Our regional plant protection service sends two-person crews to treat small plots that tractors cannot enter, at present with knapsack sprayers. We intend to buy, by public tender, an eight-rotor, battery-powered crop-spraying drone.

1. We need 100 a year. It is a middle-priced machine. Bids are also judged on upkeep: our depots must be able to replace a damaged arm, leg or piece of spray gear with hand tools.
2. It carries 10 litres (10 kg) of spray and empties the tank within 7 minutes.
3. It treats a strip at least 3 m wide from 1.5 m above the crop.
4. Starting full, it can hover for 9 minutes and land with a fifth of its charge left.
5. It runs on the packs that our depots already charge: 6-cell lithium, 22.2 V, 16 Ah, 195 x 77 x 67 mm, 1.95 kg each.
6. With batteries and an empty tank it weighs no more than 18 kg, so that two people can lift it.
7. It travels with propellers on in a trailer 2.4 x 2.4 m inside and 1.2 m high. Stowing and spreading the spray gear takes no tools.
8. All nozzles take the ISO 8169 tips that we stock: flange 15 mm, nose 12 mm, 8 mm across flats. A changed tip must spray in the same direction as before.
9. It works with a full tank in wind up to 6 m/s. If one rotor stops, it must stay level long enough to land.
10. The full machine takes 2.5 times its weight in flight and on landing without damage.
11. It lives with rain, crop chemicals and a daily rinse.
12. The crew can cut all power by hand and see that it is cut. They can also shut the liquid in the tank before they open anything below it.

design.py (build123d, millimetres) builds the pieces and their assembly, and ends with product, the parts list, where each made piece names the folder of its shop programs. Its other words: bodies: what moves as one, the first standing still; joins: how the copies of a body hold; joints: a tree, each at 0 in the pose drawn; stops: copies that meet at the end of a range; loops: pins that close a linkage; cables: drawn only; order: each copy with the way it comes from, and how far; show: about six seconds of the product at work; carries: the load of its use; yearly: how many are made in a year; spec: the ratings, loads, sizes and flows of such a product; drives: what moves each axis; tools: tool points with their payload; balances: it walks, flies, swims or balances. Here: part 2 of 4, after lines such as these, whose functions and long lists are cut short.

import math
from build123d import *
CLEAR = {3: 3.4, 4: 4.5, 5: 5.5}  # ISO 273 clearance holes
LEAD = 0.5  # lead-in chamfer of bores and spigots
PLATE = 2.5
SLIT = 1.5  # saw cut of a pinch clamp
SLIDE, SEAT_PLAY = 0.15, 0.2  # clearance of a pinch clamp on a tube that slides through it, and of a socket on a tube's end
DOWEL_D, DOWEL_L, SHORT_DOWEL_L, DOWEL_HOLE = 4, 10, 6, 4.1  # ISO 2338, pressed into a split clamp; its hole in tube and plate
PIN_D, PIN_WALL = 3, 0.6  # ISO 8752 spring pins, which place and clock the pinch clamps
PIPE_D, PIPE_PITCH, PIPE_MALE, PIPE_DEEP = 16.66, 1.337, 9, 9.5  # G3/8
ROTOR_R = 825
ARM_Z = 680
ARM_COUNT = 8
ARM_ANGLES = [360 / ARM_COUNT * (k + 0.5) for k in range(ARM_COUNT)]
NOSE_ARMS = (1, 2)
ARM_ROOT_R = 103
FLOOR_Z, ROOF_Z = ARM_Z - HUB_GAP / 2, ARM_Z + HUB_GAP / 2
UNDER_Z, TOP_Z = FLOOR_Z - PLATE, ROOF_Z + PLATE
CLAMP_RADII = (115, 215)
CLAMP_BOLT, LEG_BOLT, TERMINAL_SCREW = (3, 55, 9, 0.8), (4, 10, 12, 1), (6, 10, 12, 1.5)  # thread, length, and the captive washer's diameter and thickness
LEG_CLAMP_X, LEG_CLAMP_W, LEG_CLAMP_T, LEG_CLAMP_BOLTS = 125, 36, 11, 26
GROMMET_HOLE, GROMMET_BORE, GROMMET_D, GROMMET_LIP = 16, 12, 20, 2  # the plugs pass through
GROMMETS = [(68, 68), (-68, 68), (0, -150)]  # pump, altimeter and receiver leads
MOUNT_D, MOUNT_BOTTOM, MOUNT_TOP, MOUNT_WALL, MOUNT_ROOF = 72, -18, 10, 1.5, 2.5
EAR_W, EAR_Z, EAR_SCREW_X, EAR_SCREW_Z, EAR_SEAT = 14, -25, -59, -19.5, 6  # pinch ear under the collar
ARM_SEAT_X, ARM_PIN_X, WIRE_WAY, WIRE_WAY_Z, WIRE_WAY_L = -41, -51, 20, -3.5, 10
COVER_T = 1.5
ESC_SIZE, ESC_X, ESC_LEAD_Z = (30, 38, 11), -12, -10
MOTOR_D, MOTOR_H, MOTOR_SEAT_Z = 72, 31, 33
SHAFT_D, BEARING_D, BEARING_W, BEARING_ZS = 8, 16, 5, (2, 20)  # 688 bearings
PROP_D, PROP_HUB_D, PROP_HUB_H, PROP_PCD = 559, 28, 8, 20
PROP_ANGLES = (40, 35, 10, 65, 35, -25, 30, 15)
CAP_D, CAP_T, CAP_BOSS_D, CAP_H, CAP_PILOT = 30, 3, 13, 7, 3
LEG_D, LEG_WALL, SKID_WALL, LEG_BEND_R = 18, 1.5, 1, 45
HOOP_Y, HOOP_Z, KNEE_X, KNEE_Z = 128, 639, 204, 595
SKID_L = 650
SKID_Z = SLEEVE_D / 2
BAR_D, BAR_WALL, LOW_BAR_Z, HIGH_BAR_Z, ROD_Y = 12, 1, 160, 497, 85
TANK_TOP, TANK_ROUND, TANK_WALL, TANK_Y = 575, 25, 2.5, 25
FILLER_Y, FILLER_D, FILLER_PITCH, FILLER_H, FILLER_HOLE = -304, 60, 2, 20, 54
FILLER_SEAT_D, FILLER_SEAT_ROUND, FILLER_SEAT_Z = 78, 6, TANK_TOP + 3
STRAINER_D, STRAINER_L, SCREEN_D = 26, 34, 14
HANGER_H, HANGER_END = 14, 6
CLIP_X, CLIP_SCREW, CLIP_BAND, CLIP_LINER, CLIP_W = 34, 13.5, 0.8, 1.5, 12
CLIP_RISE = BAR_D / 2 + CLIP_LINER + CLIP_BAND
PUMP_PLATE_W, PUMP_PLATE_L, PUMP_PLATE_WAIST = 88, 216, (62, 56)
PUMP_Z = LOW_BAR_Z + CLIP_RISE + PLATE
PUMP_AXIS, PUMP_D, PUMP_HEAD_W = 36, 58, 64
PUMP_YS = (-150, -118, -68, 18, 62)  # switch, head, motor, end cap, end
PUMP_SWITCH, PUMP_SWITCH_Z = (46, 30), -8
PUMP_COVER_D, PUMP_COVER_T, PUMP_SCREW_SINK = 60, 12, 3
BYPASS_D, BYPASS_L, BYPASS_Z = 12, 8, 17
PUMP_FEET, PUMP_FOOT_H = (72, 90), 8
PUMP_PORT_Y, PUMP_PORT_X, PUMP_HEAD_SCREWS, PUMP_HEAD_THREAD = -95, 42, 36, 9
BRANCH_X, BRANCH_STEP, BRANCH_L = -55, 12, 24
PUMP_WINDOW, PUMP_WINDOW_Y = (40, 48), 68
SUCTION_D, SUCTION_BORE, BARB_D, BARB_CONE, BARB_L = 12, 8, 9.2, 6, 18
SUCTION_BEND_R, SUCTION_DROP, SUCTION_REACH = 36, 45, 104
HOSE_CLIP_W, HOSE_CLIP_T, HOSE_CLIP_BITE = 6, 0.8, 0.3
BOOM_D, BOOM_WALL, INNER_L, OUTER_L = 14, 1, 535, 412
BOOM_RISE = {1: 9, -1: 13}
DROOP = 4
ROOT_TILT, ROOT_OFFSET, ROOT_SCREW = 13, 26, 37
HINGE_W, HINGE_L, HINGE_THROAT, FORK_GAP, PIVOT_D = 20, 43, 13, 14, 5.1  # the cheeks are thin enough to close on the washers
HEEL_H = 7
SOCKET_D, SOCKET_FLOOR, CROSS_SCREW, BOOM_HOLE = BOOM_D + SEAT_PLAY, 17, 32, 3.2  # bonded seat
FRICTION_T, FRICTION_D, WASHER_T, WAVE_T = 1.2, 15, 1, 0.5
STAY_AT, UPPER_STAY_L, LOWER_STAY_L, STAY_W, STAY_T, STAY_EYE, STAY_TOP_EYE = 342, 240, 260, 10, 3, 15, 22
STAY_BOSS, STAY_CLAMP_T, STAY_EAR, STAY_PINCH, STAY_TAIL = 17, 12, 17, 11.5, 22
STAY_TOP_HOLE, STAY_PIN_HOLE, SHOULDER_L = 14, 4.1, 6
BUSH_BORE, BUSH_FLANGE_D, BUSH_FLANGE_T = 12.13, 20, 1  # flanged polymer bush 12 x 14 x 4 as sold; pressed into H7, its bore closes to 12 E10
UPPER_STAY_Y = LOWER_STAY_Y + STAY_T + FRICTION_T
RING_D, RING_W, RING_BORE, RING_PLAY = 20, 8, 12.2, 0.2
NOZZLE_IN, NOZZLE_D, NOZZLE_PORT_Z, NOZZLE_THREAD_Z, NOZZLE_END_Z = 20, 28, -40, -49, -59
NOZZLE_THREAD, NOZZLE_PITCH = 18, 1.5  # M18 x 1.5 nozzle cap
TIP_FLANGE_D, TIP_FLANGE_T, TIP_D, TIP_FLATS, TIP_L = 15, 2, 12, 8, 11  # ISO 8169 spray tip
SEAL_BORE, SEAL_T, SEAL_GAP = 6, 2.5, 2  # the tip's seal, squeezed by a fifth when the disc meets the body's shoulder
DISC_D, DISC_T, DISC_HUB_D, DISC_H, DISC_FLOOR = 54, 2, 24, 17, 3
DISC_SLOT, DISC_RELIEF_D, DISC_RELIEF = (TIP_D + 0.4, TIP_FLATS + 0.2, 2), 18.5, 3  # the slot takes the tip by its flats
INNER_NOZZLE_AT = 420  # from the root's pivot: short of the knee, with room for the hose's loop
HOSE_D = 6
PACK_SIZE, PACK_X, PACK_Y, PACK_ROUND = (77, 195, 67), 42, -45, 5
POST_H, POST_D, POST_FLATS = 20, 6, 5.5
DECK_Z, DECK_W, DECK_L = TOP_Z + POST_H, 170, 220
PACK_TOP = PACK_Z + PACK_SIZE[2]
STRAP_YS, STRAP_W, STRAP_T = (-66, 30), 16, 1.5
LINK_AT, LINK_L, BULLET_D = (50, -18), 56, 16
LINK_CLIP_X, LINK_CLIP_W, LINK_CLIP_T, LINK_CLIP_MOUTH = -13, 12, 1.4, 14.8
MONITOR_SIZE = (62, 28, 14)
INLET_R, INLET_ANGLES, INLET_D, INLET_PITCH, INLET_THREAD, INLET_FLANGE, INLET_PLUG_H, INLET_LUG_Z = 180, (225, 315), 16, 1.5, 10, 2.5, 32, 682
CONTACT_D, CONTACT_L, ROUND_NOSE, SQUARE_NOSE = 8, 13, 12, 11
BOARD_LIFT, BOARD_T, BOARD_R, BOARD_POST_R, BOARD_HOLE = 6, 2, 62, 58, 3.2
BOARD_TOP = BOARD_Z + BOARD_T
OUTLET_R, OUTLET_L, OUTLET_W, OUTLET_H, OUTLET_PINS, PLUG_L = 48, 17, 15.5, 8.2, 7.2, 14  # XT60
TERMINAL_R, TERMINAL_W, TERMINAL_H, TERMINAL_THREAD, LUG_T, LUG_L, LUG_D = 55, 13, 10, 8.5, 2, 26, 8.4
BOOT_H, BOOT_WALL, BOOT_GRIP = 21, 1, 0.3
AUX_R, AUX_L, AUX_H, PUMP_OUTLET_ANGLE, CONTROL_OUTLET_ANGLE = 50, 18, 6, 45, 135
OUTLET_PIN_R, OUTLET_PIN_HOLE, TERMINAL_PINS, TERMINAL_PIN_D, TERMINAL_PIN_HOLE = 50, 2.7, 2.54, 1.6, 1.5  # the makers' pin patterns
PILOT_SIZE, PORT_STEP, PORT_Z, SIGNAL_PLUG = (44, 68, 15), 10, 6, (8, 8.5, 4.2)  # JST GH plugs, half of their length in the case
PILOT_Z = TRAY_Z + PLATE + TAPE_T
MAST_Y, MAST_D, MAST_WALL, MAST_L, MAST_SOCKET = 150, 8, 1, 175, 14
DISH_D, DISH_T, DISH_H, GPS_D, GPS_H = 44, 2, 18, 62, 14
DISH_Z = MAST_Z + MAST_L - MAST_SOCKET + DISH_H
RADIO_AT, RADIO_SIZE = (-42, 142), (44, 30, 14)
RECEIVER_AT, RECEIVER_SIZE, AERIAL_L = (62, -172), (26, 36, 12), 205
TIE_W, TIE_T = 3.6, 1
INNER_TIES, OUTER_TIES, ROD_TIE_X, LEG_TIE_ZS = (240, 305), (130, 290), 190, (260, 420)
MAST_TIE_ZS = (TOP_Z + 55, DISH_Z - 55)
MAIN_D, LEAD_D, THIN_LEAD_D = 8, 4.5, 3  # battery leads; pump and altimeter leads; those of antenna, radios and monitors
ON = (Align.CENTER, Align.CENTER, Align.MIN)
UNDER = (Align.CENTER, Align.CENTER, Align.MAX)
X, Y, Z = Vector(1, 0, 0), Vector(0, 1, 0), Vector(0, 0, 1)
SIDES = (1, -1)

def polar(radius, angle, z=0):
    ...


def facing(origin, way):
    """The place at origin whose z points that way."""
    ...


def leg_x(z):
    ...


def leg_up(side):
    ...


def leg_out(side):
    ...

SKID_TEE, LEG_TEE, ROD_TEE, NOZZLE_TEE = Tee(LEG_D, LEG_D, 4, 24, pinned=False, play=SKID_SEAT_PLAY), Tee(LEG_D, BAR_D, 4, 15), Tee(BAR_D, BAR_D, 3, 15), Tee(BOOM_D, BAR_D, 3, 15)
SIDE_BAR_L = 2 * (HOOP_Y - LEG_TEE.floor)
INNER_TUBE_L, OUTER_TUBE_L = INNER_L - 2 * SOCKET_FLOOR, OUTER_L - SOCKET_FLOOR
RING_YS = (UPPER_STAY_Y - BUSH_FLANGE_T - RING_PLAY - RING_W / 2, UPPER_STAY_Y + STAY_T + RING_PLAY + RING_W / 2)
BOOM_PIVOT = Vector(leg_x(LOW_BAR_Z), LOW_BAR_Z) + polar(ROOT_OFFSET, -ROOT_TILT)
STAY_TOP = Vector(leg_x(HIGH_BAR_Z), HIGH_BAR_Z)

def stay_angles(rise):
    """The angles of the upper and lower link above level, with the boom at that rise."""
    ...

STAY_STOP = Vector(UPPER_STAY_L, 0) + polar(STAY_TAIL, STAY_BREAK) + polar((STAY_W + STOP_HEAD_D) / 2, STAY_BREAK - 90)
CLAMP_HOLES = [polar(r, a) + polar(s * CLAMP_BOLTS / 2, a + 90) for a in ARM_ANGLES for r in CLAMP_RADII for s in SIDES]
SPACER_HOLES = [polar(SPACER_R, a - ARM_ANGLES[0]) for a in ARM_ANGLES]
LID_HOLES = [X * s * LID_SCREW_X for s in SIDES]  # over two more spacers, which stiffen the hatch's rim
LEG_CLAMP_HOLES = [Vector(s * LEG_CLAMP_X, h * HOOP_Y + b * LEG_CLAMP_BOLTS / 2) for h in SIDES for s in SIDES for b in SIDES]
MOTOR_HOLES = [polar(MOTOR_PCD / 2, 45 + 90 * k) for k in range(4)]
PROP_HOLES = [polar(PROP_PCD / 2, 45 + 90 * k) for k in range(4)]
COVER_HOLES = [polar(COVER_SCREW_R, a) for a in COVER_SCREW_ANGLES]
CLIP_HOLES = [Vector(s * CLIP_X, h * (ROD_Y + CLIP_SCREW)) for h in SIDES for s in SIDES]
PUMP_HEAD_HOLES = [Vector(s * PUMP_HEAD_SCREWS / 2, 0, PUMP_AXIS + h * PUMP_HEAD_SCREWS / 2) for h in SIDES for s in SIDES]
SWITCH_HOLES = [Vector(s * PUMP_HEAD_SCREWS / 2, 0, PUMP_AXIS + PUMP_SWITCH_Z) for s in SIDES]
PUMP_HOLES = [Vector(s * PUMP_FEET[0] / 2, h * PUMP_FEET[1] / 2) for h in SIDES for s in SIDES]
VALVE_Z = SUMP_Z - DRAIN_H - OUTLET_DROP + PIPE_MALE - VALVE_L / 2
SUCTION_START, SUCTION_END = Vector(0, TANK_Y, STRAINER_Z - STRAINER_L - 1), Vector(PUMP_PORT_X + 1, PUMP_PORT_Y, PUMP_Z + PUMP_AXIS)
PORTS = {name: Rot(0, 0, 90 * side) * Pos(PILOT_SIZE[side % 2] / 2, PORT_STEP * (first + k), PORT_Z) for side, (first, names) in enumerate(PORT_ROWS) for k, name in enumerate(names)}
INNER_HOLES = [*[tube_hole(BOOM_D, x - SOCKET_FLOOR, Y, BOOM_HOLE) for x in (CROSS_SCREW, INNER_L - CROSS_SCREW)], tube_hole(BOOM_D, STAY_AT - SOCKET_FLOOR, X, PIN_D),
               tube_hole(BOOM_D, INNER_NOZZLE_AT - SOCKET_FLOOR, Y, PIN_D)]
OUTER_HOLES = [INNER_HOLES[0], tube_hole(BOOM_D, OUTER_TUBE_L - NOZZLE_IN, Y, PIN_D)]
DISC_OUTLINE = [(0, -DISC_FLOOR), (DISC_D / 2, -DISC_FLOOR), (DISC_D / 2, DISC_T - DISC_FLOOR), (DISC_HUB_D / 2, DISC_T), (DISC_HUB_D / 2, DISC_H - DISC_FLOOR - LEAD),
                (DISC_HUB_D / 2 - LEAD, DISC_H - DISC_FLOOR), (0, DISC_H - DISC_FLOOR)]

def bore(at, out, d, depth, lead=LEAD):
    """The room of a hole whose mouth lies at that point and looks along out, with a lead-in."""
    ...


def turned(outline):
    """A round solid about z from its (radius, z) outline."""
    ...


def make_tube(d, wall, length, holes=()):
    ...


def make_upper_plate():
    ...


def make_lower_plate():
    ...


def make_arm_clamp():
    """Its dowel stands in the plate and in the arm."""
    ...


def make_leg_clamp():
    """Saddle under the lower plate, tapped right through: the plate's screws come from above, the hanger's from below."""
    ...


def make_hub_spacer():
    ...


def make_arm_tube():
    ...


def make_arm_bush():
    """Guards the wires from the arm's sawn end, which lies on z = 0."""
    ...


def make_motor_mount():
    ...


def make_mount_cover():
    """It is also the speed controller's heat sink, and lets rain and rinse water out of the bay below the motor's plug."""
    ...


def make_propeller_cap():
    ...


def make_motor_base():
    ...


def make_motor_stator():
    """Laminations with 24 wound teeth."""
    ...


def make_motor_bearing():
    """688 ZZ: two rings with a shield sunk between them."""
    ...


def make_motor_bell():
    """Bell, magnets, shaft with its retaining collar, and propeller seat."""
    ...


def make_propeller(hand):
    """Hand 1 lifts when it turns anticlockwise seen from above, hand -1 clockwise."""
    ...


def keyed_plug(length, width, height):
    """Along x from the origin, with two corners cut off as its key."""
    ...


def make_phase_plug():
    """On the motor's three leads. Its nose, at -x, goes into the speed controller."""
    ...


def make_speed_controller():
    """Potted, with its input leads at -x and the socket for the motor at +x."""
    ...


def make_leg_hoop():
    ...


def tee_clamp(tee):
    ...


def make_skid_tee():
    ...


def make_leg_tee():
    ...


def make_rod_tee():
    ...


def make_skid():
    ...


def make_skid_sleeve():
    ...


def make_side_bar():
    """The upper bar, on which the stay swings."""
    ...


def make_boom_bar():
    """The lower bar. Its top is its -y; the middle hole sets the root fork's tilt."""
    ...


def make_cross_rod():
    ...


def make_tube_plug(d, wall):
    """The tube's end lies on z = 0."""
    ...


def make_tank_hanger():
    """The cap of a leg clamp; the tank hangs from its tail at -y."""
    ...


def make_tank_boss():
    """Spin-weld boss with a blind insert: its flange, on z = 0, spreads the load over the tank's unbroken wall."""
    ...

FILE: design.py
def make_line_strainer():
    """Its shoulder lies on z = 0: G3/8 above, a barb for the 12 x 8 hose below. The mesh over the windows of its thimble is not drawn"""
    r, screen, shank, tip = STRAINER_D / 2, SCREEN_D / 2, SUCTION_BORE / 2, -STRAINER_L - BARB_L
    with BuildPart() as strainer:
        add(turned([(shank, PIPE_MALE), (PIPE_D / 2, PIPE_MALE), (PIPE_D / 2, 0), (r, 0), (r, 4 - STRAINER_L), (r - 4, -STRAINER_L), (shank, -STRAINER_L), (shank, tip + BARB_CONE), (BARB_D / 2, tip + BARB_CONE), (shank, tip),
                    (3, tip), (3, 2 - STRAINER_L), (r - 5, 2 - STRAINER_L), (r - 2, 5 - STRAINER_L), (r - 2, -2), (screen, -2), (screen, 6 - STRAINER_L), (0, 6 - STRAINER_L), (0, 7 - STRAINER_L), (screen - 1, 7 - STRAINER_L),
                    (screen - 1, -2), (shank, 0)]))
        with Locations((0, 0, 2 - STRAINER_L / 2)), PolarLocations(screen - 0.5, 4):
            Box(4, screen, STRAINER_L - 14, mode=Mode.SUBTRACT)
    return strainer.part


def make_suction_hose():
    """As it hangs, from the strainer to the pump's inlet."""
    with BuildPart() as hose:
        with BuildLine() as path:
            FilletPolyline(SUCTION_START, SUCTION_START - Z * SUCTION_DROP, SUCTION_END + X * SUCTION_REACH, SUCTION_END, radius=SUCTION_BEND_R)
        with BuildSketch(Plane(SUCTION_START, X, -Z)):
            Circle(SUCTION_D / 2)
            Circle(SUCTION_BORE / 2, mode=Mode.SUBTRACT)
        sweep(path=path.line)
    return hose.part


def make_hose_clip():
    """Spring band as it grips the hose, with its two tabs for the pliers."""
    r = SUCTION_D / 2 - HOSE_CLIP_BITE + HOSE_CLIP_T
    with BuildPart() as clip:
        add(make_tube(2 * r, HOSE_CLIP_T, HOSE_CLIP_W))
        with PolarLocations(r - HOSE_CLIP_T / 2, 2, 60, 120):
            Box(6, HOSE_CLIP_T, HOSE_CLIP_W, align=(Align.MIN, Align.CENTER, Align.MIN))
    return clip.part


def make_pump_plate():
    with BuildPart() as plate:
        with BuildSketch():
            RectangleRounded(PUMP_PLATE_W, PUMP_PLATE_L, 8)
            with GridLocations(PUMP_PLATE_W + 10, 0, 2, 1):
                RectangleRounded(PUMP_PLATE_W + 10 - PUMP_PLATE_WAIST[0], PUMP_PLATE_WAIST[1], 10, mode=Mode.SUBTRACT)
            with GridLocations(0, 2 * PUMP_WINDOW_Y, 1, 2):
                RectangleRounded(*PUMP_WINDOW, 10, mode=Mode.SUBTRACT)
            with Locations(*CLIP_HOLES):
                Circle(CLEAR[5] / 2, mode=Mode.SUBTRACT)
            with Locations(*PUMP_HOLES):
                Circle(CLEAR[4] / 2, mode=Mode.SUBTRACT)
        extrude(amount=PLATE)
    return plate.part


def make_rod_clip():
    """Lined P-clip: the lower leg lies on z = 0, the rod runs along y, the screw stands at +x."""
    with BuildPart() as clip:
        with BuildSketch(Plane.XZ):
            with Locations((0, CLIP_RISE)):
                Circle(CLIP_RISE)
            Rectangle(CLIP_SCREW + 6, 2 * CLIP_BAND, align=(Align.MIN, Align.MIN))
            with Locations((0, CLIP_RISE)):
                Circle(BAR_D / 2, mode=Mode.SUBTRACT)
        extrude(amount=CLIP_W / 2, both=True)
        fillet(clip.edges().filter_by(Axis.Z).group_by(Axis.X)[-1], 4)
        add(bore((CLIP_SCREW, 0, 0), -Z, 5.3, 2 * CLIP_BAND, 0), mode=Mode.SUBTRACT)
    return clip.part


def on_pump(y, above=0):
    """The plane across the pump's shaft at y, looking toward the end cap."""
    return Plane((0, y, PUMP_AXIS + above), X, Y)


def make_pump_motor():
    """Steel can with its magnets, front wall and foot."""
    front, back = PUMP_YS[2:4]
    with BuildPart() as motor:
        with Locations(on_pump(front)):
            Cylinder(PUMP_D / 2, back - front, align=ON)
        with BuildSketch(Plane.XY.offset(PUMP_FOOT_H - 2)):
            Rectangle(PUMP_FEET[0] - 24, PUMP_FEET[1])
            with GridLocations(0, PUMP_FEET[1], 1, 2):
                SlotCenterToCenter(PUMP_FEET[0], 14)
        extrude(amount=0.9)
        with Locations((0, (back - PUMP_FEET[1] / 2) / 2, PUMP_FOOT_H - 2)):
            Box(24, back + PUMP_FEET[1] / 2, 6, align=ON)
        with Locations(*PUMP_HOLES):
            Cylinder(6, PUMP_FOOT_H, align=ON)
            Cylinder(CLEAR[4] / 2, PUMP_FOOT_H, align=ON, mode=Mode.SUBTRACT)
        with Locations(on_pump(front + 5)):
            Cylinder(PUMP_D / 2 - 8, back - front, align=ON, mode=Mode.SUBTRACT)
        with Locations(on_pump(front)):
            Cylinder(3, 5, align=ON, mode=Mode.SUBTRACT)
        add([bore(p + Y * front, -Y, 3, PUMP_HEAD_THREAD, 0) for p in PUMP_HEAD_HOLES], mode=Mode.SUBTRACT)
    return motor.part


def make_pump_end_cap():
    """Brush housing with the rear bearing."""
    front, back = PUMP_YS[3:]
    with BuildPart() as cap:
        with Locations(on_pump(front)):
            Cylinder(PUMP_D / 2 - 1, back - front, align=ON)
        fillet(cap.edges().group_by(Axis.Y)[-1], 8)
        with Locations(on_pump(front)):
            Cylinder(PUMP_D / 2 - 8, back - front - 14, align=ON, mode=Mode.SUBTRACT)
            Cylinder(3, back - front - 4, align=ON, mode=Mode.SUBTRACT)
    return cap.part


def make_pump_head():
    """Crank room, and valve chamber with a barbed inlet and a G1/8 outlet."""
    front, back = PUMP_YS[1] + PUMP_COVER_T, PUMP_YS[2]
    port = Vector(0, PUMP_PORT_Y, PUMP_AXIS)
    with BuildPart() as head:
        with BuildSketch(on_pump(front)):
            RectangleRounded(PUMP_HEAD_W, PUMP_HEAD_W, 22)
        extrude(amount=back - front)
        fillet(head.edges().group_by(Axis.Y)[0], 1.5)
        add([bore(p + Y * front, -Y, CLEAR[3], back - front, 0) for p in PUMP_HEAD_HOLES], mode=Mode.SUBTRACT)
        with Locations(facing(port, X)):
            Cylinder(8, 2 * PUMP_PORT_X)
            Cylinder(SUCTION_BORE / 2, PUMP_PORT_X + BARB_L, align=ON)
            with Locations((0, 0, PUMP_PORT_X + BARB_L)):
                Cone(BARB_D / 2, SUCTION_BORE / 2, BARB_CONE, align=UNDER)
            Cylinder(3, 4 * PUMP_PORT_X, mode=Mode.SUBTRACT)
        add(bore(port - X * PUMP_PORT_X, -X, 9.7, 8, 0), mode=Mode.SUBTRACT)
        with Locations(on_pump(PUMP_PORT_Y)):
            Cylinder(20, 10, mode=Mode.SUBTRACT)
        with Locations(on_pump(back)):
            Cylinder(20, 18, align=UNDER, mode=Mode.SUBTRACT)
    return head.part


def make_pump_cover():
    """With the slotted screw that sets the bypass valve: what the tips don't take runs back to the inlet inside the head."""
    front = PUMP_YS[1]
    with BuildPart() as cover:
        with Locations(on_pump(front)):
            Cylinder(PUMP_COVER_D / 2, PUMP_COVER_T, align=ON)
        chamfer(cover.edges().group_by(Axis.Y)[0], 1)
        with Locations(facing((0, front, PUMP_AXIS + BYPASS_Z), -Y)):
            Cylinder(BYPASS_D / 2, BYPASS_L, align=ON)
            with Locations((0, 0, BYPASS_L)):
                Box(BYPASS_D, 1.2, 3, mode=Mode.SUBTRACT)
        for d, depth in ((CLEAR[3], PUMP_COVER_T), (6, PUMP_SCREW_SINK)):
            add([bore(p + Y * front, -Y, d, depth, 0) for p in PUMP_HEAD_HOLES], mode=Mode.SUBTRACT)
        add([bore(p + Y * front, -Y, 3, PUMP_HEAD_THREAD, 0) for p in SWITCH_HOLES], mode=Mode.SUBTRACT)
    return cover.part


def make_pump_switch():
    """Cuts the pump out at 5 bar, should the bypass block; wired inside the unit."""
    front, back = PUMP_YS[:2]
    with BuildPart() as switch:
        with BuildSketch(on_pump(front, PUMP_SWITCH_Z)):
            RectangleRounded(*PUMP_SWITCH, 4)
        extrude(amount=back - front)
        chamfer(switch.edges().group_by(Axis.Y)[0], 1)
        add([bore(p + Y * front, -Y, CLEAR[3], back - front, 0) for p in SWITCH_HOLES], mode=Mode.SUBTRACT)
    return switch.part


def make_pump_rotor():
    """Armature, commutator and the eccentric that works the diaphragm."""
    front, back, end = PUMP_YS[2:]
    with BuildPart() as rotor:
        with Locations(on_pump(front - 15)):
            Cylinder(2.97, end - front + 10.9, align=ON)
        with Locations(on_pump(front + 5.1)):
            Cylinder(5, 10, align=ON)
        with Locations(on_pump(front + 14)):
            Cylinder(PUMP_D / 2 - 8.6, back - front - 20, align=ON)
        with Locations(on_pump(back)):
            Cylinder(9, 20, align=ON)
        with Locations(on_pump(front - 13)):
            with Locations((1.5, 0)):
                Cylinder(11, 10, align=ON)
    return rotor.part


def make_hose_branch():
    """The port's face lies on x = 0: a G1/8 elbow that ends in two 6 mm push-in sockets along y."""
    x = BRANCH_X + PUMP_PORT_X
    with BuildPart() as branch:
        with Locations(facing((0, 0, 0), X)):
            Cylinder(9.7 / 2, 7, align=ON)
            Cylinder(6.5, -x, align=UNDER)
        with BuildSketch(Plane((x, -7, 0), Z, Y)):
            SlotCenterToCenter(BRANCH_STEP, 13)
        extrude(amount=BRANCH_L + 7)
        add(bore((7, 0, 0), X, 4, 7 - x, 0), mode=Mode.SUBTRACT)
        with Locations((x, 0, 0)):
            Cylinder(2, BRANCH_STEP + 2, mode=Mode.SUBTRACT)
        add([bore((x, BRANCH_L, s * BRANCH_STEP / 2), Y, 4, BRANCH_L, 0) for s in SIDES], mode=Mode.SUBTRACT)
    return branch.part


# ---- Boom: hinge pieces lie along x with the pivot along y through the origin ----
def tongue_outline():
    """The heel behind the pivot bears on the fork's floor when the boom is spread."""
    r = HINGE_W / 2
    heel = lambda z: Vector(-HINGE_THROAT / math.cos(math.radians(DROOP)) - z * math.tan(math.radians(DROOP)), z)
    top = heel(HEEL_H - r)
    touch = polar(r, math.degrees(math.atan2(top.Y, top.X) - math.acos(r / top.length)))
    with BuildSketch() as outline:
        with BuildLine():
            Polyline((0, r), (HINGE_L, r), (HINGE_L, -r), heel(-r), top, touch)
            RadiusArc(touch, (0, r), r)
        make_face()
    return outline.sketch


def make_hinge_tongue():
    r, blade = HINGE_W / 2, FORK_GAP / 2 - FRICTION_T
    with BuildPart() as tongue:
        with BuildSketch(Plane.XZ):
            add(tongue_outline())
        extrude(amount=r, both=True)
        with Locations(*[(HINGE_THROAT, s * (blade + r), 0) for s in SIDES]):
            Box(HINGE_L, HINGE_W, HINGE_L, align=(Align.MAX, Align.CENTER, Align.CENTER), mode=Mode.SUBTRACT)
        add(bore((0, r, 0), Y, PIVOT_D, HINGE_W, 0), mode=Mode.SUBTRACT)
        add(bore((HINGE_L, 0, 0), X, SOCKET_D, HINGE_L - SOCKET_FLOOR), mode=Mode.SUBTRACT)
        add(bore((CROSS_SCREW, r, 0), Y, CLEAR[3], HINGE_W, 0), mode=Mode.SUBTRACT)
    return tongue.part


def fork_outline():
    with BuildSketch() as outline:
        Circle(HINGE_W / 2)
        Rectangle(HINGE_L, HINGE_W, align=(Align.MAX, Align.CENTER))
        fillet(outline.vertices().group_by(Axis.X)[0], 1.5)
    return outline.sketch


def fork_blank():
    with BuildPart() as fork:
        with BuildSketch(Plane.XZ):
            add(fork_outline())
        extrude(amount=HINGE_W / 2, both=True)
        with Locations((-HINGE_THROAT, 0, 0)):
            Box(HINGE_L, FORK_GAP, HINGE_L, align=(Align.MIN, Align.CENTER, Align.CENTER), mode=Mode.SUBTRACT)
        add(bore((0, HINGE_W / 2, 0), Y, PIVOT_D, HINGE_W, 0), mode=Mode.SUBTRACT)
    return fork.part


def make_knee_fork():
    with BuildPart() as fork:
        add(fork_blank())
        add(bore((-HINGE_L, 0, 0), -X, SOCKET_D, HINGE_L - SOCKET_FLOOR), mode=Mode.SUBTRACT)
        add(bore((-CROSS_SCREW, HINGE_W / 2, 0), Y, CLEAR[3], HINGE_W, 0), mode=Mode.SUBTRACT)
    return fork.part


def make_root_fork():
    r = HINGE_W / 2
    with BuildPart() as fork:
        add(fork_blank())
        add([bore((-ROOT_OFFSET, s * r, 0), Y * s, BAR_D + SLIDE, HINGE_W) for s in SIDES], mode=Mode.SUBTRACT)
        add(bore((-ROOT_OFFSET, 0, r), Z, PIN_D, HINGE_W, 0), mode=Mode.SUBTRACT)
        add(bore((-ROOT_SCREW, 0, r), Z, CLEAR[4], r, 0), mode=Mode.SUBTRACT)
        add(bore((-ROOT_SCREW, 0, 0), Z, 4, r, 0), mode=Mode.SUBTRACT)
        with Locations((-ROOT_OFFSET, 0, 0)):
            Box(HINGE_L, HINGE_W, SLIT, align=(Align.MAX, Align.CENTER, Align.CENTER), mode=Mode.SUBTRACT)
    return fork.part


def make_inner_boom():
    return make_tube(BOOM_D, BOOM_WALL, INNER_TUBE_L, INNER_HOLES)


def make_outer_boom():
    return make_tube(BOOM_D, BOOM_WALL, OUTER_TUBE_L, OUTER_HOLES)


def stay_clamp_outline():
    with BuildSketch() as outline:
        with Locations(((STAY_BOSS - STAY_EAR) / 2, 0)):
            RectangleRounded(STAY_BOSS + STAY_EAR, HINGE_W, 2)
    return outline.sketch


def make_stay_clamp():
    """Pinches the boom; the stay's shoulder screw goes into its +y face."""
    r = HINGE_W / 2
    with BuildPart() as clamp:
        with BuildSketch(Plane.YZ):
            add(stay_clamp_outline())
        extrude(amount=STAY_CLAMP_T / 2, both=True)
        add([bore(X * s * STAY_CLAMP_T / 2, X * s, BOOM_D + SLIDE, STAY_CLAMP_T) for s in SIDES], mode=Mode.SUBTRACT)
        add(bore((0, 0, r), Z, PIN_D, HINGE_W, 0), mode=Mode.SUBTRACT)
        add(bore((0, STAY_BOSS, 0), Y, 4, STAY_BOSS, 0), mode=Mode.SUBTRACT)
        add(bore((0, -STAY_PINCH, r), Z, CLEAR[3], r, 0), mode=Mode.SUBTRACT)
        add(bore((0, -STAY_PINCH, 0), Z, 3, r, 0), mode=Mode.SUBTRACT)
        Box(STAY_CLAMP_T, STAY_EAR, SLIT, align=(Align.CENTER, Align.MAX, Align.CENTER), mode=Mode.SUBTRACT)
    return clamp.part


def link_outline(length, first_eye, tail=None):
    with BuildSketch() as outline:
        with Locations((length / 2, 0)):
            Rectangle(length, STAY_W)
        Circle(first_eye / 2)
        if tail:
            SlotCenterPoint((tail + X * length) / 2, tail, STAY_EYE)
        else:
            with Locations((length, 0)):
                Circle(STAY_EYE / 2)
        fillet([v for v in outline.vertices() if abs(abs(v.Y) - STAY_W / 2) < 0.01 and 0 < v.X < length], 8)
    return outline.sketch


def make_upper_stay():
    """Its tail carries the screw on whose head the lower link stops."""
    with BuildPart() as link:
        with BuildSketch():
            add(link_outline(UPPER_STAY_L, STAY_TOP_EYE, STAY_STOP))
            Circle(STAY_TOP_HOLE / 2, mode=Mode.SUBTRACT)
            with Locations((UPPER_STAY_L, 0), STAY_STOP):
                Circle(STAY_PIN_HOLE / 2, mode=Mode.SUBTRACT)
        extrude(amount=STAY_T)
    return link.part


def make_lower_stay():
    with BuildPart() as link:
        with BuildSketch():
            add(link_outline(LOWER_STAY_L, STAY_EYE))
            with Locations((0, 0), (LOWER_STAY_L, 0)):
                Circle(PIVOT_D / 2, mode=Mode.SUBTRACT)
        extrude(amount=STAY_T)
    return link.part


def make_stay_bush():
    """Its flange lies under z = 0."""
    inside, outside, flange = BUSH_BORE / 2, STAY_TOP_HOLE / 2 + 0.03, BUSH_FLANGE_D / 2
    return turned([(inside, -BUSH_FLANGE_T), (flange, -BUSH_FLANGE_T), (flange, 0), (outside, 0), (outside, STAY_T - 0.3), (outside - 0.3, STAY_T), (inside, STAY_T)])


def make_set_ring():
    with BuildPart() as ring:
        Cylinder(RING_D / 2, RING_W, align=ON)
        chamfer(ring.edges().filter_by(GeomType.CIRCLE), LEAD)
        add([bore((0, 0, 0), -Z, RING_BORE, RING_W), bore((0, 0, RING_W), Z, RING_BORE, RING_W)], mode=Mode.SUBTRACT)
        add(bore((RING_D / 2, 0, RING_W / 2), X, PIN_D, RING_D, 0), mode=Mode.SUBTRACT)
    return ring.part


def make_nozzle_holder():
    return tee_clamp(NOZZLE_TEE)


def make_nozzle_body(two_way=False):
    """Hangs from the boom's axis: a stem, a hose socket at -x, the anti-drip valve's cap at +x, and the thread for the disc. A two-way body has a second socket at +x, and the cap at +y."""
    sockets = (-X, X) if two_way else (-X,)
    stem, end = -NOZZLE_TEE.floor, -NOZZLE_TEE.end - 1
    port = Vector(0, 0, NOZZLE_PORT_Z)
    with BuildPart() as body:
        add(turned([(0, stem), (BAR_D / 2 - LEAD, stem), (BAR_D / 2, stem - LEAD), (BAR_D / 2, end), (NOZZLE_D / 2 - 2, end), (NOZZLE_D / 2, end - 2), (NOZZLE_D / 2, NOZZLE_THREAD_Z),
                    (NOZZLE_THREAD / 2, NOZZLE_THREAD_Z), (NOZZLE_THREAD / 2, NOZZLE_END_Z), (0, NOZZLE_END_Z)]))
        with Locations(*[facing(port, out) for out in sockets]):
            Cylinder(6, 22, align=ON)
        with Locations(facing(port, Y if two_way else X)):
            Cylinder(6.5, 17, align=ON)
        add([bore(port + out * 22, out, 4, 24, 0) for out in sockets], mode=Mode.SUBTRACT)
        add(bore((0, 0, NOZZLE_END_Z), -Z, 5, NOZZLE_PORT_Z - NOZZLE_END_Z + 3, 0), mode=Mode.SUBTRACT)
    return body.part


def make_fan_tip():
    """Its flange meets the seal on z = 0; the groove across the orifice, in line with the flats, spreads the jet into a fan."""
    r = TIP_D / 2
    with BuildPart() as tip:
        add(turned([(2, 0), (TIP_FLANGE_D / 2, 0), (TIP_FLANGE_D / 2, -TIP_FLANGE_T), (r, -TIP_FLANGE_T), (r, 1 - TIP_L), (r - 1, -TIP_L), (0.4, -TIP_L), (0.4, 2 - TIP_L), (2, 4 - TIP_L)]))
        with Locations(*[(0, s * (TIP_FLATS + TIP_D) / 2, -TIP_FLANGE_T) for s in SIDES]):
            Box(TIP_D, TIP_D, TIP_L, align=UNDER, mode=Mode.SUBTRACT)
        with Locations((0, 0, -TIP_L)):
            Box(TIP_D, 1, 2, mode=Mode.SUBTRACT)
    return tip.part


def make_nozzle_disc():
    """The hand nut that holds the tip, whose flange lies on z = 0. It stops on the body's shoulder, so its slot always brings the fan back in line with the boom."""
    top = DISC_H - DISC_FLOOR
    with BuildPart() as disc:
        add(turned(DISC_OUTLINE))
        add(bore((0, 0, top), Z, NOZZLE_THREAD, top, 0), mode=Mode.SUBTRACT)
        Cylinder(DISC_RELIEF_D / 2, DISC_RELIEF, align=ON, mode=Mode.SUBTRACT)
        with BuildSketch():
            RectangleRounded(*DISC_SLOT)
        extrude(amount=-DISC_FLOOR, mode=Mode.SUBTRACT)
    return disc.part


def make_cable_tie(d, lead):
    """Round a tube along z and a hose or lead that lies against it at +x."""
    with BuildPart() as tie:
        with BuildSketch():
            for grow, mode in ((TIE_T, Mode.ADD), (0, Mode.SUBTRACT)):
                big, small, apart = d / 2 + grow, lead / 2 + 0.3 + grow, (d + lead) / 2 + 0.3
                angle = math.degrees(math.acos((big - small) / apart))
                with BuildLine():
                    back = ThreePointArc(polar(big, angle), (-big, 0), polar(big, -angle))
                    nose = ThreePointArc(X * apart + polar(small, -angle), (apart + small, 0), X * apart + polar(small, angle))
                    Line(back @ 1, nose @ 0)
                    Line(nose @ 1, back @ 0)
                make_face(mode=mode)
        extrude(amount=TIE_W / 2, both=True)
        with Locations((-d / 2 - TIE_T - 1.5, 0, 0)):
            Box(4, 5, 5)
    return tie.part


# ---- Packs, connectors and electronics ----
def make_case(size, corner=3, edge=1):
    with BuildPart() as case:
        Box(*size, align=ON)
        fillet(case.edges().filter_by(Axis.Z), corner)
        if edge:
            chamfer(case.edges().group_by(Axis.Z)[-1], edge)
    return case.part


def make_pack():
    with BuildPart() as pack:
        Box(*PACK_SIZE, align=ON)
        fillet(pack.edges(), PACK_ROUND)
    return pack.part


def make_strap():
    """Round both packs and the deck, whose underside lies on z = 0."""
    with BuildPart() as strap:
        with BuildSketch(Plane.XZ) as loop:
            Rectangle(2 * PACK_X + PACK_SIZE[0], PACK_TOP - DECK_Z, align=(Align.CENTER, Align.MIN))
            fillet(loop.vertices().group_by(Axis.Y)[-1], PACK_ROUND)
            inside = loop.sketch_local
            offset(amount=STRAP_T)
            add(inside, mode=Mode.SUBTRACT)
        extrude(amount=STRAP_W / 2, both=True)
    return strap.part


def make_series_link():
    """Two halves along z, with a thumb latch across their seam at -x."""
    r, half = BULLET_D / 2, LINK_L / 2
    with BuildPart() as link:
        add(turned([(0, -half), (r - 2, -half), (r, 8 - half), (r, -1), (r - 0.7, -1), (r - 0.7, 1), (r, 1), (r, half - 8), (r - 2, half), (0, half)]))
        with Locations((-r, 0, 4)):
            Box(4, 6, 16)
    return link.part


def make_link_clip():
    """Stuck to the pack by its foot on z = 0; the link snaps in from above."""
    r = BULLET_D / 2
    with BuildPart() as clip:
        with BuildSketch(Plane.YZ):
            Rectangle(2 * BULLET_D, LINK_CLIP_T, align=(Align.CENTER, Align.MIN))
            with Locations((0, r + LINK_CLIP_T)):
                Circle(r + LINK_CLIP_T - 0.1)
                Circle(r, mode=Mode.SUBTRACT)
                with Locations((0, math.sqrt(r**2 - LINK_CLIP_MOUTH**2 / 4))):
                    Trapezoid(LINK_CLIP_MOUTH, r, 120, align=(Align.CENTER, Align.MIN), mode=Mode.SUBTRACT)
        extrude(amount=LINK_CLIP_W / 2, both=True)
    return clip.part


def plug_nose(plus):
    """The sleeve round a battery plug's socket, under z = 0. Plus is round and minus square: neither enters the other's inlet, and the two don't mate."""
    with BuildPart() as nose:
        with BuildSketch():
            if plus:
                Circle(ROUND_NOSE / 2)
            else:
                RectangleRounded(SQUARE_NOSE, SQUARE_NOSE, 2.5)
            Circle(CONTACT_D / 2, mode=Mode.SUBTRACT)
        extrude(amount=-CONTACT_L)
    return nose.part


def make_battery_inlet(plus):
    """Single-pole 8 mm pin, sunk in an insulating body with an M16 x 1.5 panel thread; its flange lies on z = 0."""
    r, foot = INLET_D / 2, INLET_LUG_Z - TOP_Z - MAIN_D / 2 - 1
    with BuildPart() as inlet:
        add(turned([(0, foot), (r - 1, foot), (r - 1, -INLET_THREAD - 2), (r, -INLET_THREAD - 1), (r, 0), (r + 2, 0), (r + 2, INLET_FLANGE), (0, INLET_FLANGE)]))
        with Locations((0, 0, INLET_FLANGE)):
            add(plug_nose(plus), mode=Mode.SUBTRACT)
            Cylinder(CONTACT_D / 2, 2, align=UNDER, mode=Mode.SUBTRACT)
    return inlet.part


def make_battery_plug(plus):
    r = BULLET_D / 2
    with BuildPart() as plug:
        add(turned([(0, 0), (r, 0), (r, INLET_PLUG_H - 12), (r - 2.5, INLET_PLUG_H), (0, INLET_PLUG_H)]))
        add(plug_nose(plus))
    return plug.part


def make_pillar(flats, height, d, depth):
    """Hexagonal, with a thread in each end."""
    with BuildPart() as pillar:
        with BuildSketch():
            RegularPolygon(flats / 2, 6, major_radius=False, rotation=30)
        extrude(amount=height)
        add([bore((0, 0, 0), -Z, d, depth, 0), bore((0, 0, height), Z, d, depth, 0)], mode=Mode.SUBTRACT)
    return pillar.part


def xt60_body(length):
    """Lying on z = 0."""
    with BuildPart() as body:
        with Locations((0, 0, OUTLET_H / 2)):
            add(keyed_plug(length, OUTLET_W, OUTLET_H))
    return body.part


def make_arm_outlet():
    with BuildPart() as outlet:
        add(xt60_body(OUTLET_L))
        add([bore((OUTLET_L, s * OUTLET_PINS / 2, OUTLET_H / 2), X, 3.5, 8, 0) for s in SIDES], mode=Mode.SUBTRACT)
    return outlet.part


def make_arm_plug():
    with BuildPart() as plug:
        add(xt60_body(PLUG_L))
        add([bore((0, s * OUTLET_PINS / 2, OUTLET_H / 2), X, 3.5, 7, 0) for s in SIDES])
    return plug.part


def make_small_connector(width):
    """A side-entry socket with its plug in it, along x from the origin."""
    with BuildPart() as connector:
        Box(AUX_L - 6, width, AUX_H, align=(Align.MIN, Align.CENTER, Align.MIN))
        with Locations((0, 0, 0.5)):
            Box(AUX_L, width - 1.5, AUX_H - 1, align=(Align.MIN, Align.CENTER, Align.MIN))
    return connector.part


def make_power_terminal():
    """A brass block with a blind M6 thread. Its 25 square pins are pressed in, and bite into the holes' plating with their corners only."""
    with BuildPart() as terminal:
        Box(TERMINAL_W, TERMINAL_W, TERMINAL_H, align=ON)
        with BuildSketch():
            with GridLocations(TERMINAL_PINS, TERMINAL_PINS, 5, 5):
                RegularPolygon(TERMINAL_PIN_D / 2, 4, rotation=45)
        extrude(amount=-BOARD_T - 1.5)
        add(bore((0, 0, TERMINAL_H), Z, 6, TERMINAL_THREAD, 0), mode=Mode.SUBTRACT)
    return terminal.part


def make_cable_lug():
    with BuildPart() as lug:
        with BuildSketch():
            Circle(6)
            Rectangle(LUG_L - 10, MAIN_D, align=(Align.MIN, Align.CENTER))
            Circle(6.4 / 2, mode=Mode.SUBTRACT)
        extrude(amount=LUG_T)
        with Locations(facing((LUG_L, 0, LUG_D / 2 - 0.2), X)):
            Cylinder(LUG_D / 2, 14, align=UNDER)
    return lug.part

def make_terminal_boot():
    """Pushed down over terminal, screw and lug; the board lies on z = 0."""
    with BuildPart() as boot:
        for wall, mode in ((BOOT_WALL, Mode.ADD), (0, Mode.SUBTRACT)):
            block, tunnel = TERMINAL_W - BOOT_GRIP + 2 * wall, LUG_D + 1 + 2 * wall
            with Locations((0, 0, 1)):
                Box(block, block, BOOT_H - 2 + wall, align=ON, mode=mode)
            with Locations((0, 0, TERMINAL_H - 2 - BOOT_WALL + wall)):
                Box(LUG_L, tunnel, LUG_D + 3.5, align=(Align.MIN, Align.CENTER, Align.MIN), mode=mode)
    return boot.part


def make_signal_plug():
    """Its middle, where it enters the case, lies on x = 0."""
    with BuildPart() as plug:
        with Locations((-SIGNAL_PLUG[0] / 2, 0, 0)):
            add(keyed_plug(*SIGNAL_PLUG))
    return plug.part


def make_flight_controller():
    with BuildPart() as controller:
        add(make_case(PILOT_SIZE, corner=2))
        with Locations(*PORTS.values()):
            add(make_signal_plug(), mode=Mode.SUBTRACT)
    return controller.part


def make_satellite_antenna():
    with BuildPart() as antenna:
        Cylinder(GPS_D / 2, GPS_H, align=ON)
        fillet(antenna.edges().group_by(Axis.Z)[-1], 9)
    return antenna.part


def make_data_radio():
    """With a knuckle aerial, folded away from the mast."""
    foot = Vector(RADIO_SIZE[0] / 2 - 6, 8, RADIO_SIZE[2] - 1)
    knuckle = foot + Z * 72
    with BuildPart() as radio:
        add(make_case(RADIO_SIZE))
        with Locations(foot):
            Cylinder(3, 72, align=ON)
        with Locations(knuckle):
            Sphere(5)
        with Locations(facing(knuckle, (-0.8, 0, 0.6))):
            Cylinder(4, 42, align=ON)
    return radio.part


def make_receiver():
    """Its back lies on z = 0; the aerial stands out from its face."""
    with BuildPart() as receiver:
        add(make_case(RECEIVER_SIZE))
        with Locations((5, 10, RECEIVER_SIZE[2])):
            Cone(4, 2.5, AERIAL_L, align=ON)
    return receiver.part


def make_grommet():
    r, d, hole, lip = GROMMET_BORE / 2, GROMMET_D / 2, GROMMET_HOLE / 2, GROMMET_LIP
    return turned([(r, lip), (d - 1, lip), (d, 0), (hole, 0), (hole, -PLATE), (hole + 0.7, -PLATE), (hole - 0.5, -PLATE - lip), (r, -PLATE - lip)])


# ---- Fasteners ----
def make_cap_screw(d, length):
    """ISO 4762."""
    head, key = {3: (5.5, 2.5), 4: (7, 3), 5: (8.5, 4), 6: (10, 5)}[d]
    with BuildPart() as screw:
        add(turned([(0, -length), (0.38 * d, -length), (d / 2, 0.12 * d - length), (d / 2, 0), (head / 2, 0), (head / 2, 0.9 * d), (head / 2 - 0.1 * d, d), (0, d)]))
        with BuildSketch(Plane.XY.offset(d)):
            RegularPolygon(key / 2, 6, major_radius=False)
        extrude(amount=-0.55 * d, mode=Mode.SUBTRACT)
    return screw.part


def make_washer_screw(d, length, washer_d, washer_t):
    """ISO 10644: a cap screw with a captive washer, which lies on z = 0."""
    with BuildPart() as screw:
        with Locations((0, 0, washer_t)):
            add(make_cap_screw(d, length))
        Cylinder(washer_d / 2, washer_t, align=ON)
    return screw.part


def make_button_screw(d, length):
    """ISO 7380."""
    head, high, key = 1.9 * d, 0.55 * d, {3: 2, 5: 3}[d]
    with BuildPart() as screw:
        add(turned([(0, -length), (0.38 * d, -length), (d / 2, 0.12 * d - length), (d / 2, 0), (head / 2, 0), (head / 2, 0.15 * high), (0.45 * head, 0.4 * high), (0.42 * d, high), (0, high)]))
        with BuildSketch(Plane.XY.offset(high)):
            RegularPolygon(key / 2, 6, major_radius=False)
        extrude(amount=-0.6 * high, mode=Mode.SUBTRACT)
    return screw.part


def make_set_screw(d, length):
    """ISO 4026."""
    with BuildPart() as screw:
        add(turned([(0, -length), (0.38 * d, -length), (d / 2, 0.12 * d - length), (d / 2, 0), (0, 0)]))
        with BuildSketch():
            RegularPolygon(d / 4, 6, major_radius=False)
        extrude(amount=-1.5, mode=Mode.SUBTRACT)
    return screw.part


def make_shoulder_screw():
    """5 x 6 with an M4 thread; the shoulder seats on z = 0."""
    with BuildPart() as screw:
        add(turned([(0, -8), (1.6, -8), (2, -7.6), (2, -2), (1.5, -2), (1.5, 0), (2.5, 0), (2.5, SHOULDER_L), (4.5, SHOULDER_L), (4.5, SHOULDER_L + 3.6), (4.1, SHOULDER_L + 4), (0, SHOULDER_L + 4)]))
        with BuildSketch(Plane.XY.offset(SHOULDER_L + 4)):
            RegularPolygon(1.25, 6, major_radius=False)
        extrude(amount=-2, mode=Mode.SUBTRACT)
    return screw.part


def make_nut(d, flats, high, collar=0):
    with BuildPart() as nut:
        with BuildSketch():
            RegularPolygon(flats / 2, 6, major_radius=False)
        extrude(amount=high)
        if collar:
            Cone(flats / 2, 0.4 * flats, collar, align=ON)
        Hole(d / 2)
    return nut.part


def make_lock_nut(d):
    """ISO 10511."""
    return make_nut(d, *{3: (5.5, 2.4, 4), 4: (7, 3.2, 5), 5: (8, 4.7, 6.2)}[d])


def make_flange_nut():
    """M3, with a nylon insert."""
    with BuildPart() as nut:
        add(make_washer(3, 8, 0.8))
        with Locations((0, 0, 0.8)):
            add(make_lock_nut(3))
    return nut.part


def make_dowel(length):
    """ISO 2338."""
    with BuildPart() as dowel:
        Cylinder(DOWEL_D / 2, length, align=ON)
        chamfer(dowel.edges().filter_by(GeomType.CIRCLE), DOWEL_D / 10)
    return dowel.part


def make_spring_pin(length):
    """ISO 8752, about its middle, as it sits in its hole."""
    with BuildPart() as pin:
        Cylinder(PIN_D / 2, length)
        chamfer(pin.edges().filter_by(GeomType.CIRCLE), PIN_WALL / 2)
        Hole(PIN_D / 2 - PIN_WALL)
        Box(0.4, PIN_D, length, align=(Align.CENTER, Align.MAX, Align.CENTER), mode=Mode.SUBTRACT)
    return pin.part


def make_washer(bore_d, d, thick):
    return make_tube(d, (d - bore_d) / 2, thick)


# ---- Where the copies stand ----
def at(point, z=0):
    return Pos(Vector(point) + Z * z)


def below(point, z):
    """At that point, upside down."""
    return at(point, z) * Rot(180, 0, 0)


def on_side(side, point, angle):
    """A place in the boom's plane: point is (outward, up), x rises by angle. The left half is the right one turned about z."""
    return Rot(0, 0, 90 - 90 * side) * Pos(point.X, 0, point.Y) * Rot(0, -angle, 0)


def spot(place, *point):
    return (place * Pos(*point)).position


def way(place, direction):
    return spot(place, direction) - place.position


TO_X, TO_Y, FROM_Y = Rot(0, 90, 0), Rot(-90, 0, 0), Rot(90, 0, 0)
CORNERS = [(s, h) for h in SIDES for s in SIDES]
ARMS = [Rot(0, 0, a) * Pos(0, 0, ARM_Z) for a in ARM_ANGLES]
MOUNTS = [arm * Pos(ROTOR_R, 0, 0) for arm in ARMS]
MOTORS = [mount * Pos(0, 0, MOUNT_TOP) for mount in MOUNTS]
ROTORS = [Pos(motor.position) * Rot(0, 0, a) for motor, a in zip(MOTORS, PROP_ANGLES)]
PROPS = [rotor * Pos(0, 0, MOTOR_SEAT_Z) for rotor in ROTORS]
CAPS = [prop * Pos(0, 0, PROP_HUB_H) for prop in PROPS]
ESCS = [mount * Pos(ESC_X, 0, MOUNT_BOTTOM) for mount in MOUNTS]
ARM_CLAMPS = [arm * Pos(r, 0, 0) * Rot(turn, 0, 0) for turn in (0, 180) for arm in ARMS for r in CLAMP_RADII]
SHORT_DOWELS = range(1, 2 * ARM_COUNT, 2)  # the lower outer halves, whose dowels stop short of the arm
SKID_TEES = [Location(Plane((s * leg_x(SKID_Z), h * HOOP_Y, SKID_Z), leg_out(s), leg_up(s))) for s, h in CORNERS]
LEG_TEES = [Location(Plane((s * leg_x(z), h * HOOP_Y, z), leg_out(s), -Y * h)) for z in (HIGH_BAR_Z, LOW_BAR_Z) for s, h in CORNERS]
ROD_TEES = [Location(Plane((s * leg_x(LOW_BAR_Z), h * ROD_Y, LOW_BAR_Z), Z, -X * s)) for s, h in CORNERS]
LEG_CLAMPS = [Pos(s * LEG_CLAMP_X, h * HOOP_Y, HOOP_Z) * Rot(0, 0, 90 - 90 * h) for s, h in CORNERS]
CLIPS = [Location(Plane((s * CLIP_X, h * ROD_Y, PUMP_Z - PLATE), Y * h, -Z)) for s, h in CORNERS]
PUMP = Pos(0, 0, PUMP_Z)
ROOT_FORKS = [on_side(s, BOOM_PIVOT, -ROOT_TILT) for s in SIDES]
INNERS = [on_side(s, BOOM_PIVOT, BOOM_RISE[s]) for s in SIDES]
KNEES = [inner * Pos(INNER_L, 0, 0) for inner in INNERS]
OUTERS = [knee * Rot(0, DROOP, 0) for knee in KNEES]
HINGES = ROOT_FORKS + KNEES
STAY_CLAMPS = [inner * Pos(STAY_AT, 0, 0) for inner in INNERS]
UPPER_STAYS = [on_side(s, STAY_TOP, stay_angles(BOOM_RISE[s])[0]) for s in SIDES]
LOWER_STAYS = [on_side(s, STAY_TOP + polar(UPPER_STAY_L, stay_angles(BOOM_RISE[s])[0]), stay_angles(BOOM_RISE[s])[1]) for s in SIDES]
STAY_PINS = [p * Pos(0, STAY_BOSS, 0) * TO_Y for p in STAY_CLAMPS] + [p * Pos(UPPER_STAY_L, UPPER_STAY_Y, 0) * FROM_Y for p in UPPER_STAYS]
STAY_STOPS = [p * Pos(STAY_STOP.X, UPPER_STAY_Y, STAY_STOP.Y) * FROM_Y for p in UPPER_STAYS]
RINGS = [on_side(s, STAY_TOP, 0) * Pos(0, y, 0) * TO_Y for y in RING_YS for s in SIDES]
SIDE_BARS, BOOM_BARS = ([on_side(s, Vector(leg_x(z), z), 0) * Pos(0, -SIDE_BAR_L / 2, 0) * TO_Y for s in SIDES] for z in (HIGH_BAR_Z, LOW_BAR_Z))
INNER_NOZZLES = [inner * Pos(INNER_NOZZLE_AT, 0, 0) for inner in INNERS]
NOZZLES = [outer * Pos(OUTER_L - NOZZLE_IN, 0, 0) for outer in OUTERS] + INNER_NOZZLES
HOLDERS = [p * Location(Plane((0, 0, 0), -Y, -Z)) for p in NOZZLES]
CROSS_SCREWS = [p * Pos(CROSS_SCREW, HINGE_W / 2, 0) * TO_Y for p in INNERS + OUTERS] + [p * Pos(-CROSS_SCREW, HINGE_W / 2, 0) * TO_Y for p in KNEES]
VALVE = Pos(0, TANK_Y, VALVE_Z)
FILLER = Pos(0, FILLER_Y, FILLER_SEAT_Z + FILLER_H)
MAST_SEATS = [Pos(0, MAST_Y, TOP_Z), below((0, MAST_Y), DISH_Z)]
TERMINALS = [Rot(0, 0, a) * Pos(TERMINAL_R, 0, BOARD_TOP) for a in INLET_ANGLES]
LUGS = [p * Pos(0, 0, TERMINAL_H) for p in TERMINALS]
SIGNAL_PLUGS = {name: Pos(0, 0, PILOT_Z) * port for name, port in PORTS.items()}
OUTLETS = [Rot(0, 0, a) * Pos(OUTLET_R, 0, BOARD_TOP) for a in ARM_ANGLES]
PUMP_OUTLET, CONTROL_OUTLET = (Rot(0, 0, a) * Pos(AUX_R, 0, BOARD_TOP) for a in (PUMP_OUTLET_ANGLE, CONTROL_OUTLET_ANGLE))
BOOM_TIES = [p * Pos(x, 0, 0) * TO_X for places, xs in ((INNERS, INNER_TIES), (OUTERS, OUTER_TIES)) for p in places for x in xs]
ROD_TIES = [Location(Plane((s * ROD_TIE_X, ROD_Y, LOW_BAR_Z), -Y, X)) for s in SIDES]
LEG_TIES = [Location(Plane((s * leg_x(z), HOOP_Y, z), -leg_out(s), leg_up(s))) for s in SIDES for z in LEG_TIE_ZS]
MAST_TIES = [Location(Plane((0, MAST_Y, z), -Y, Z)) for z in MAST_TIE_ZS]
MONITORS = [Vector(s * PACK_X, STRAP_YS[1], PACK_TOP + STRAP_T) for s in SIDES]
pinch = lambda place, tee: place * Pos(tee.width / 2, 0, tee.screw_z) * TO_X

if __name__ == "__main__":
    arm_clamp, leg_clamp, hub_spacer, arm_tube = make_arm_clamp(), make_leg_clamp(), make_hub_spacer(), make_arm_tube()
    mount, cover, cap, controller = make_motor_mount(), make_mount_cover(), make_propeller_cap(), make_speed_controller()
    base, stator, bearing, bell = make_motor_base(), make_motor_stator(), make_motor_bearing(), make_motor_bell()
    left_propeller, right_propeller = make_propeller(1), make_propeller(-1)
    hoop, skid, sleeve, side_bar, boom_bar, cross_rod = make_leg_hoop(), make_skid(), make_skid_sleeve(), make_side_bar(), make_boom_bar(), make_cross_rod()
    skid_tee, leg_tee, rod_tee, holder = make_skid_tee(), make_leg_tee(), make_rod_tee(), make_nozzle_holder()
    skid_plug, boom_plug = make_tube_plug(LEG_D, SKID_WALL), make_tube_plug(BOOM_D, BOOM_WALL)
    hanger, tank_boss, clip, hose_clip = make_tank_hanger(), make_tank_boss(), make_rod_clip(), make_hose_clip()
    root_fork, knee_fork, tongue, inner_boom, outer_boom = make_root_fork(), make_knee_fork(), make_hinge_tongue(), make_inner_boom(), make_outer_boom()
    stay_clamp, upper_stay, lower_stay, ring = make_stay_clamp(), make_upper_stay(), make_lower_stay(), make_set_ring()
    bush, arm_bush = make_stay_bush(), make_arm_bush()
    nozzle, tip, disc, inner_nozzle = make_nozzle_body(), make_fan_tip(), make_nozzle_disc(), make_nozzle_body(two_way=True)
    pack, strap, monitor = make_pack(), make_strap(), make_case(MONITOR_SIZE)
    outlet, arm_plug, terminal, lug, grommet = make_arm_outlet(), make_arm_plug(), make_power_terminal(), make_cable_lug(), make_grommet()
    phase_plug, signal_plug, boot = make_phase_plug(), make_signal_plug(), make_terminal_boot()
    deck_post, board_post, board_spacer = make_washer(3, POST_D, POST_H), make_pillar(POST_FLATS, POST_H, 3, POST_H / 2), make_washer(3, POST_D, BOARD_LIFT)
    boom_tie, rod_tie, leg_tie, mast_tie = make_cable_tie(BOOM_D, HOSE_D), make_cable_tie(BAR_D, HOSE_D), make_cable_tie(LEG_D, LEAD_D), make_cable_tie(MAST_D, THIN_LEAD_D)
    cap_screw = {size: make_cap_screw(*size) for size in ((3, 16), (3, 25), (3, 40), (3, 55), (4, 8), (4, 10), (4, 20), (5, 30))}
    button = {size: make_button_screw(*size) for size in ((3, 6), (3, 8), (3, 12), (3, 16), (5, 12), (5, 20))}
    clamp_bolt, leg_bolt, terminal_screw, flange_nut = make_washer_screw(*CLAMP_BOLT), make_washer_screw(*LEG_BOLT), make_washer_screw(*TERMINAL_SCREW), make_flange_nut()
    dowel, short_dowel, pin = make_dowel(DOWEL_L), make_dowel(SHORT_DOWEL_L), {length: make_spring_pin(length) for length in (18, 20, 24, 35)}
    nut = {d: make_lock_nut(d) for d in (3, 4, 5)}
    small_set_screw, shoulder_screw = make_set_screw(3, 4), make_shoulder_screw()
    tip_seal, panel_nut = make_washer(SEAL_BORE, TIP_FLANGE_D, SEAL_T), make_nut(INLET_D, 22, 5)
    nylon_washer, wave_washer, washer = make_washer(5.3, FRICTION_D, FRICTION_T), make_washer(5.3, 10, WAVE_T), make_washer(5.3, 10, WASHER_T)

    assembly = Compound(children=[
        Pos(0, 0, UNDER_Z) * make_lower_plate(),  # Lower plate-1
        Pos(0, 0, ROOF_Z) * make_upper_plate(),  # Upper plate-1
        *[p * arm_clamp for p in ARM_CLAMPS],  # Arm clamp
        *[p * Pos(0, 0, UNDER_Z - ARM_Z) * dowel for k, p in enumerate(ARM_CLAMPS) if k not in SHORT_DOWELS],  # Arm dowel
        *[ARM_CLAMPS[k] * Pos(0, 0, UNDER_Z - ARM_Z) * short_dowel for k in SHORT_DOWELS],  # Clamp dowel
        *[at(p, TOP_Z) * clamp_bolt for p in CLAMP_HOLES],  # Clamp bolt
        *[below(p, UNDER_Z) * flange_nut for p in CLAMP_HOLES],  # Clamp nut
        *[at(p, FLOOR_Z) * hub_spacer for p in SPACER_HOLES + LID_HOLES],  # Hub spacer
        *[place * button[3, 8] for place in [at(p, TOP_Z) for p in SPACER_HOLES] + [below(p, UNDER_Z) for p in SPACER_HOLES + LID_HOLES]],  # Spacer screw
        *[at(p, FLOOR_Z) * grommet for p in GROMMETS],  # Grommet

        *[arm * Pos(ARM_ROOT_R, 0, 0) * TO_X * arm_tube for arm in ARMS],  # Arm tube
        *[arm * facing((ARM_ROOT_R, 0, 0), -X) * arm_bush for arm in ARMS],  # Arm bush
        *[p * mount for k, p in enumerate(MOUNTS) if k not in NOSE_ARMS],  # Motor mount
        *[MOUNTS[k] * mount for k in NOSE_ARMS],  # Nose motor mount
        *[p * Pos(EAR_SCREW_X, EAR_SEAT, EAR_SCREW_Z) * TO_Y * cap_screw[3, 16] for p in MOUNTS],  # Mount screw
        *[p * Pos(ARM_PIN_X, 0, 0) * TO_Y * pin[35] for p in MOUNTS],  # Mount pin
        *[p * Pos(0, 0, MOUNT_BOTTOM - COVER_T) * cover for k, p in enumerate(MOUNTS) if k not in NOSE_ARMS],  # Mount cover
        *[MOUNTS[k] * Pos(0, 0, MOUNT_BOTTOM - COVER_T) * cover for k in NOSE_ARMS],  # Nose mount cover
        *[p * below(q, MOUNT_BOTTOM - COVER_T) * button[3, 6] for p in MOUNTS for q in COVER_HOLES],  # Cover screw
        *[p * controller for p in ESCS],  # Speed controller
        *[p * Pos(ESC_SIZE[0] / 2, 0, ESC_SIZE[2] / 2) * phase_plug for p in ESCS],  # Phase plug
        *[p * base for p in MOTORS],  # Motor base
        *[p * stator for p in MOTORS],  # Motor stator
        *[p * Pos(0, 0, z) * bearing for p in MOTORS for z in BEARING_ZS],  # Motor bearing
        *[p * bell for p in ROTORS],  # Motor bell
        *[p * below(q, -MOUNT_ROOF) * cap_screw[4, 8] for p in MOTORS for q in MOTOR_HOLES],  # Motor screw
        *[p * left_propeller for p in PROPS[0::2]],  # Anticlockwise propeller
        *[p * right_propeller for p in PROPS[1::2]],  # Clockwise propeller
        *[p * cap for p in CAPS[0::2]],  # Black propeller cap
        *[p * cap for p in CAPS[1::2]],  # Silver propeller cap
        *[p * at(q, CAP_T) * button[3, 16] for p in CAPS for q in PROP_HOLES],  # Propeller screw

        *[Pos(0, h * HOOP_Y, 0) * hoop for h in SIDES],  # Leg hoop
        *[p * Rot(180, 0, 0) * leg_clamp for p in LEG_CLAMPS],  # Leg clamp
        *[p * Pos(0, 0, LEG_D / 2 - LEG_WALL - 1) * dowel for p in LEG_CLAMPS],  # Leg dowel
        *[at(p, FLOOR_Z) * leg_bolt for p in LEG_CLAMP_HOLES],  # Leg bolt
        *[below(p, HOOP_Z - HANGER_H) * cap_screw[4, 20] for p in LEG_CLAMP_HOLES],  # Hanger screw
        *[p * skid_tee for p in SKID_TEES],  # Skid tee
        *[p * leg_tee for p in LEG_TEES],  # Leg tee
        *[p * rod_tee for p in ROD_TEES],  # Rod tee
        *[p * TO_X * pin[24] for p in LEG_TEES],  # Leg pin
        *[p * TO_X * pin[18] for p in ROD_TEES],  # Rod pin
        *[place * cap_screw[4, 20] for place in [pinch(p, SKID_TEE) for p in SKID_TEES] + [pinch(p, LEG_TEE) for p in LEG_TEES]],  # Tee screw
        *[pinch(p, ROD_TEE) * cap_screw[3, 16] for p in ROD_TEES],  # Rod screw
        *[Pos(s * leg_x(SKID_Z), -SKID_L / 2, SKID_Z) * TO_Y * skid for s in SIDES],  # Skid
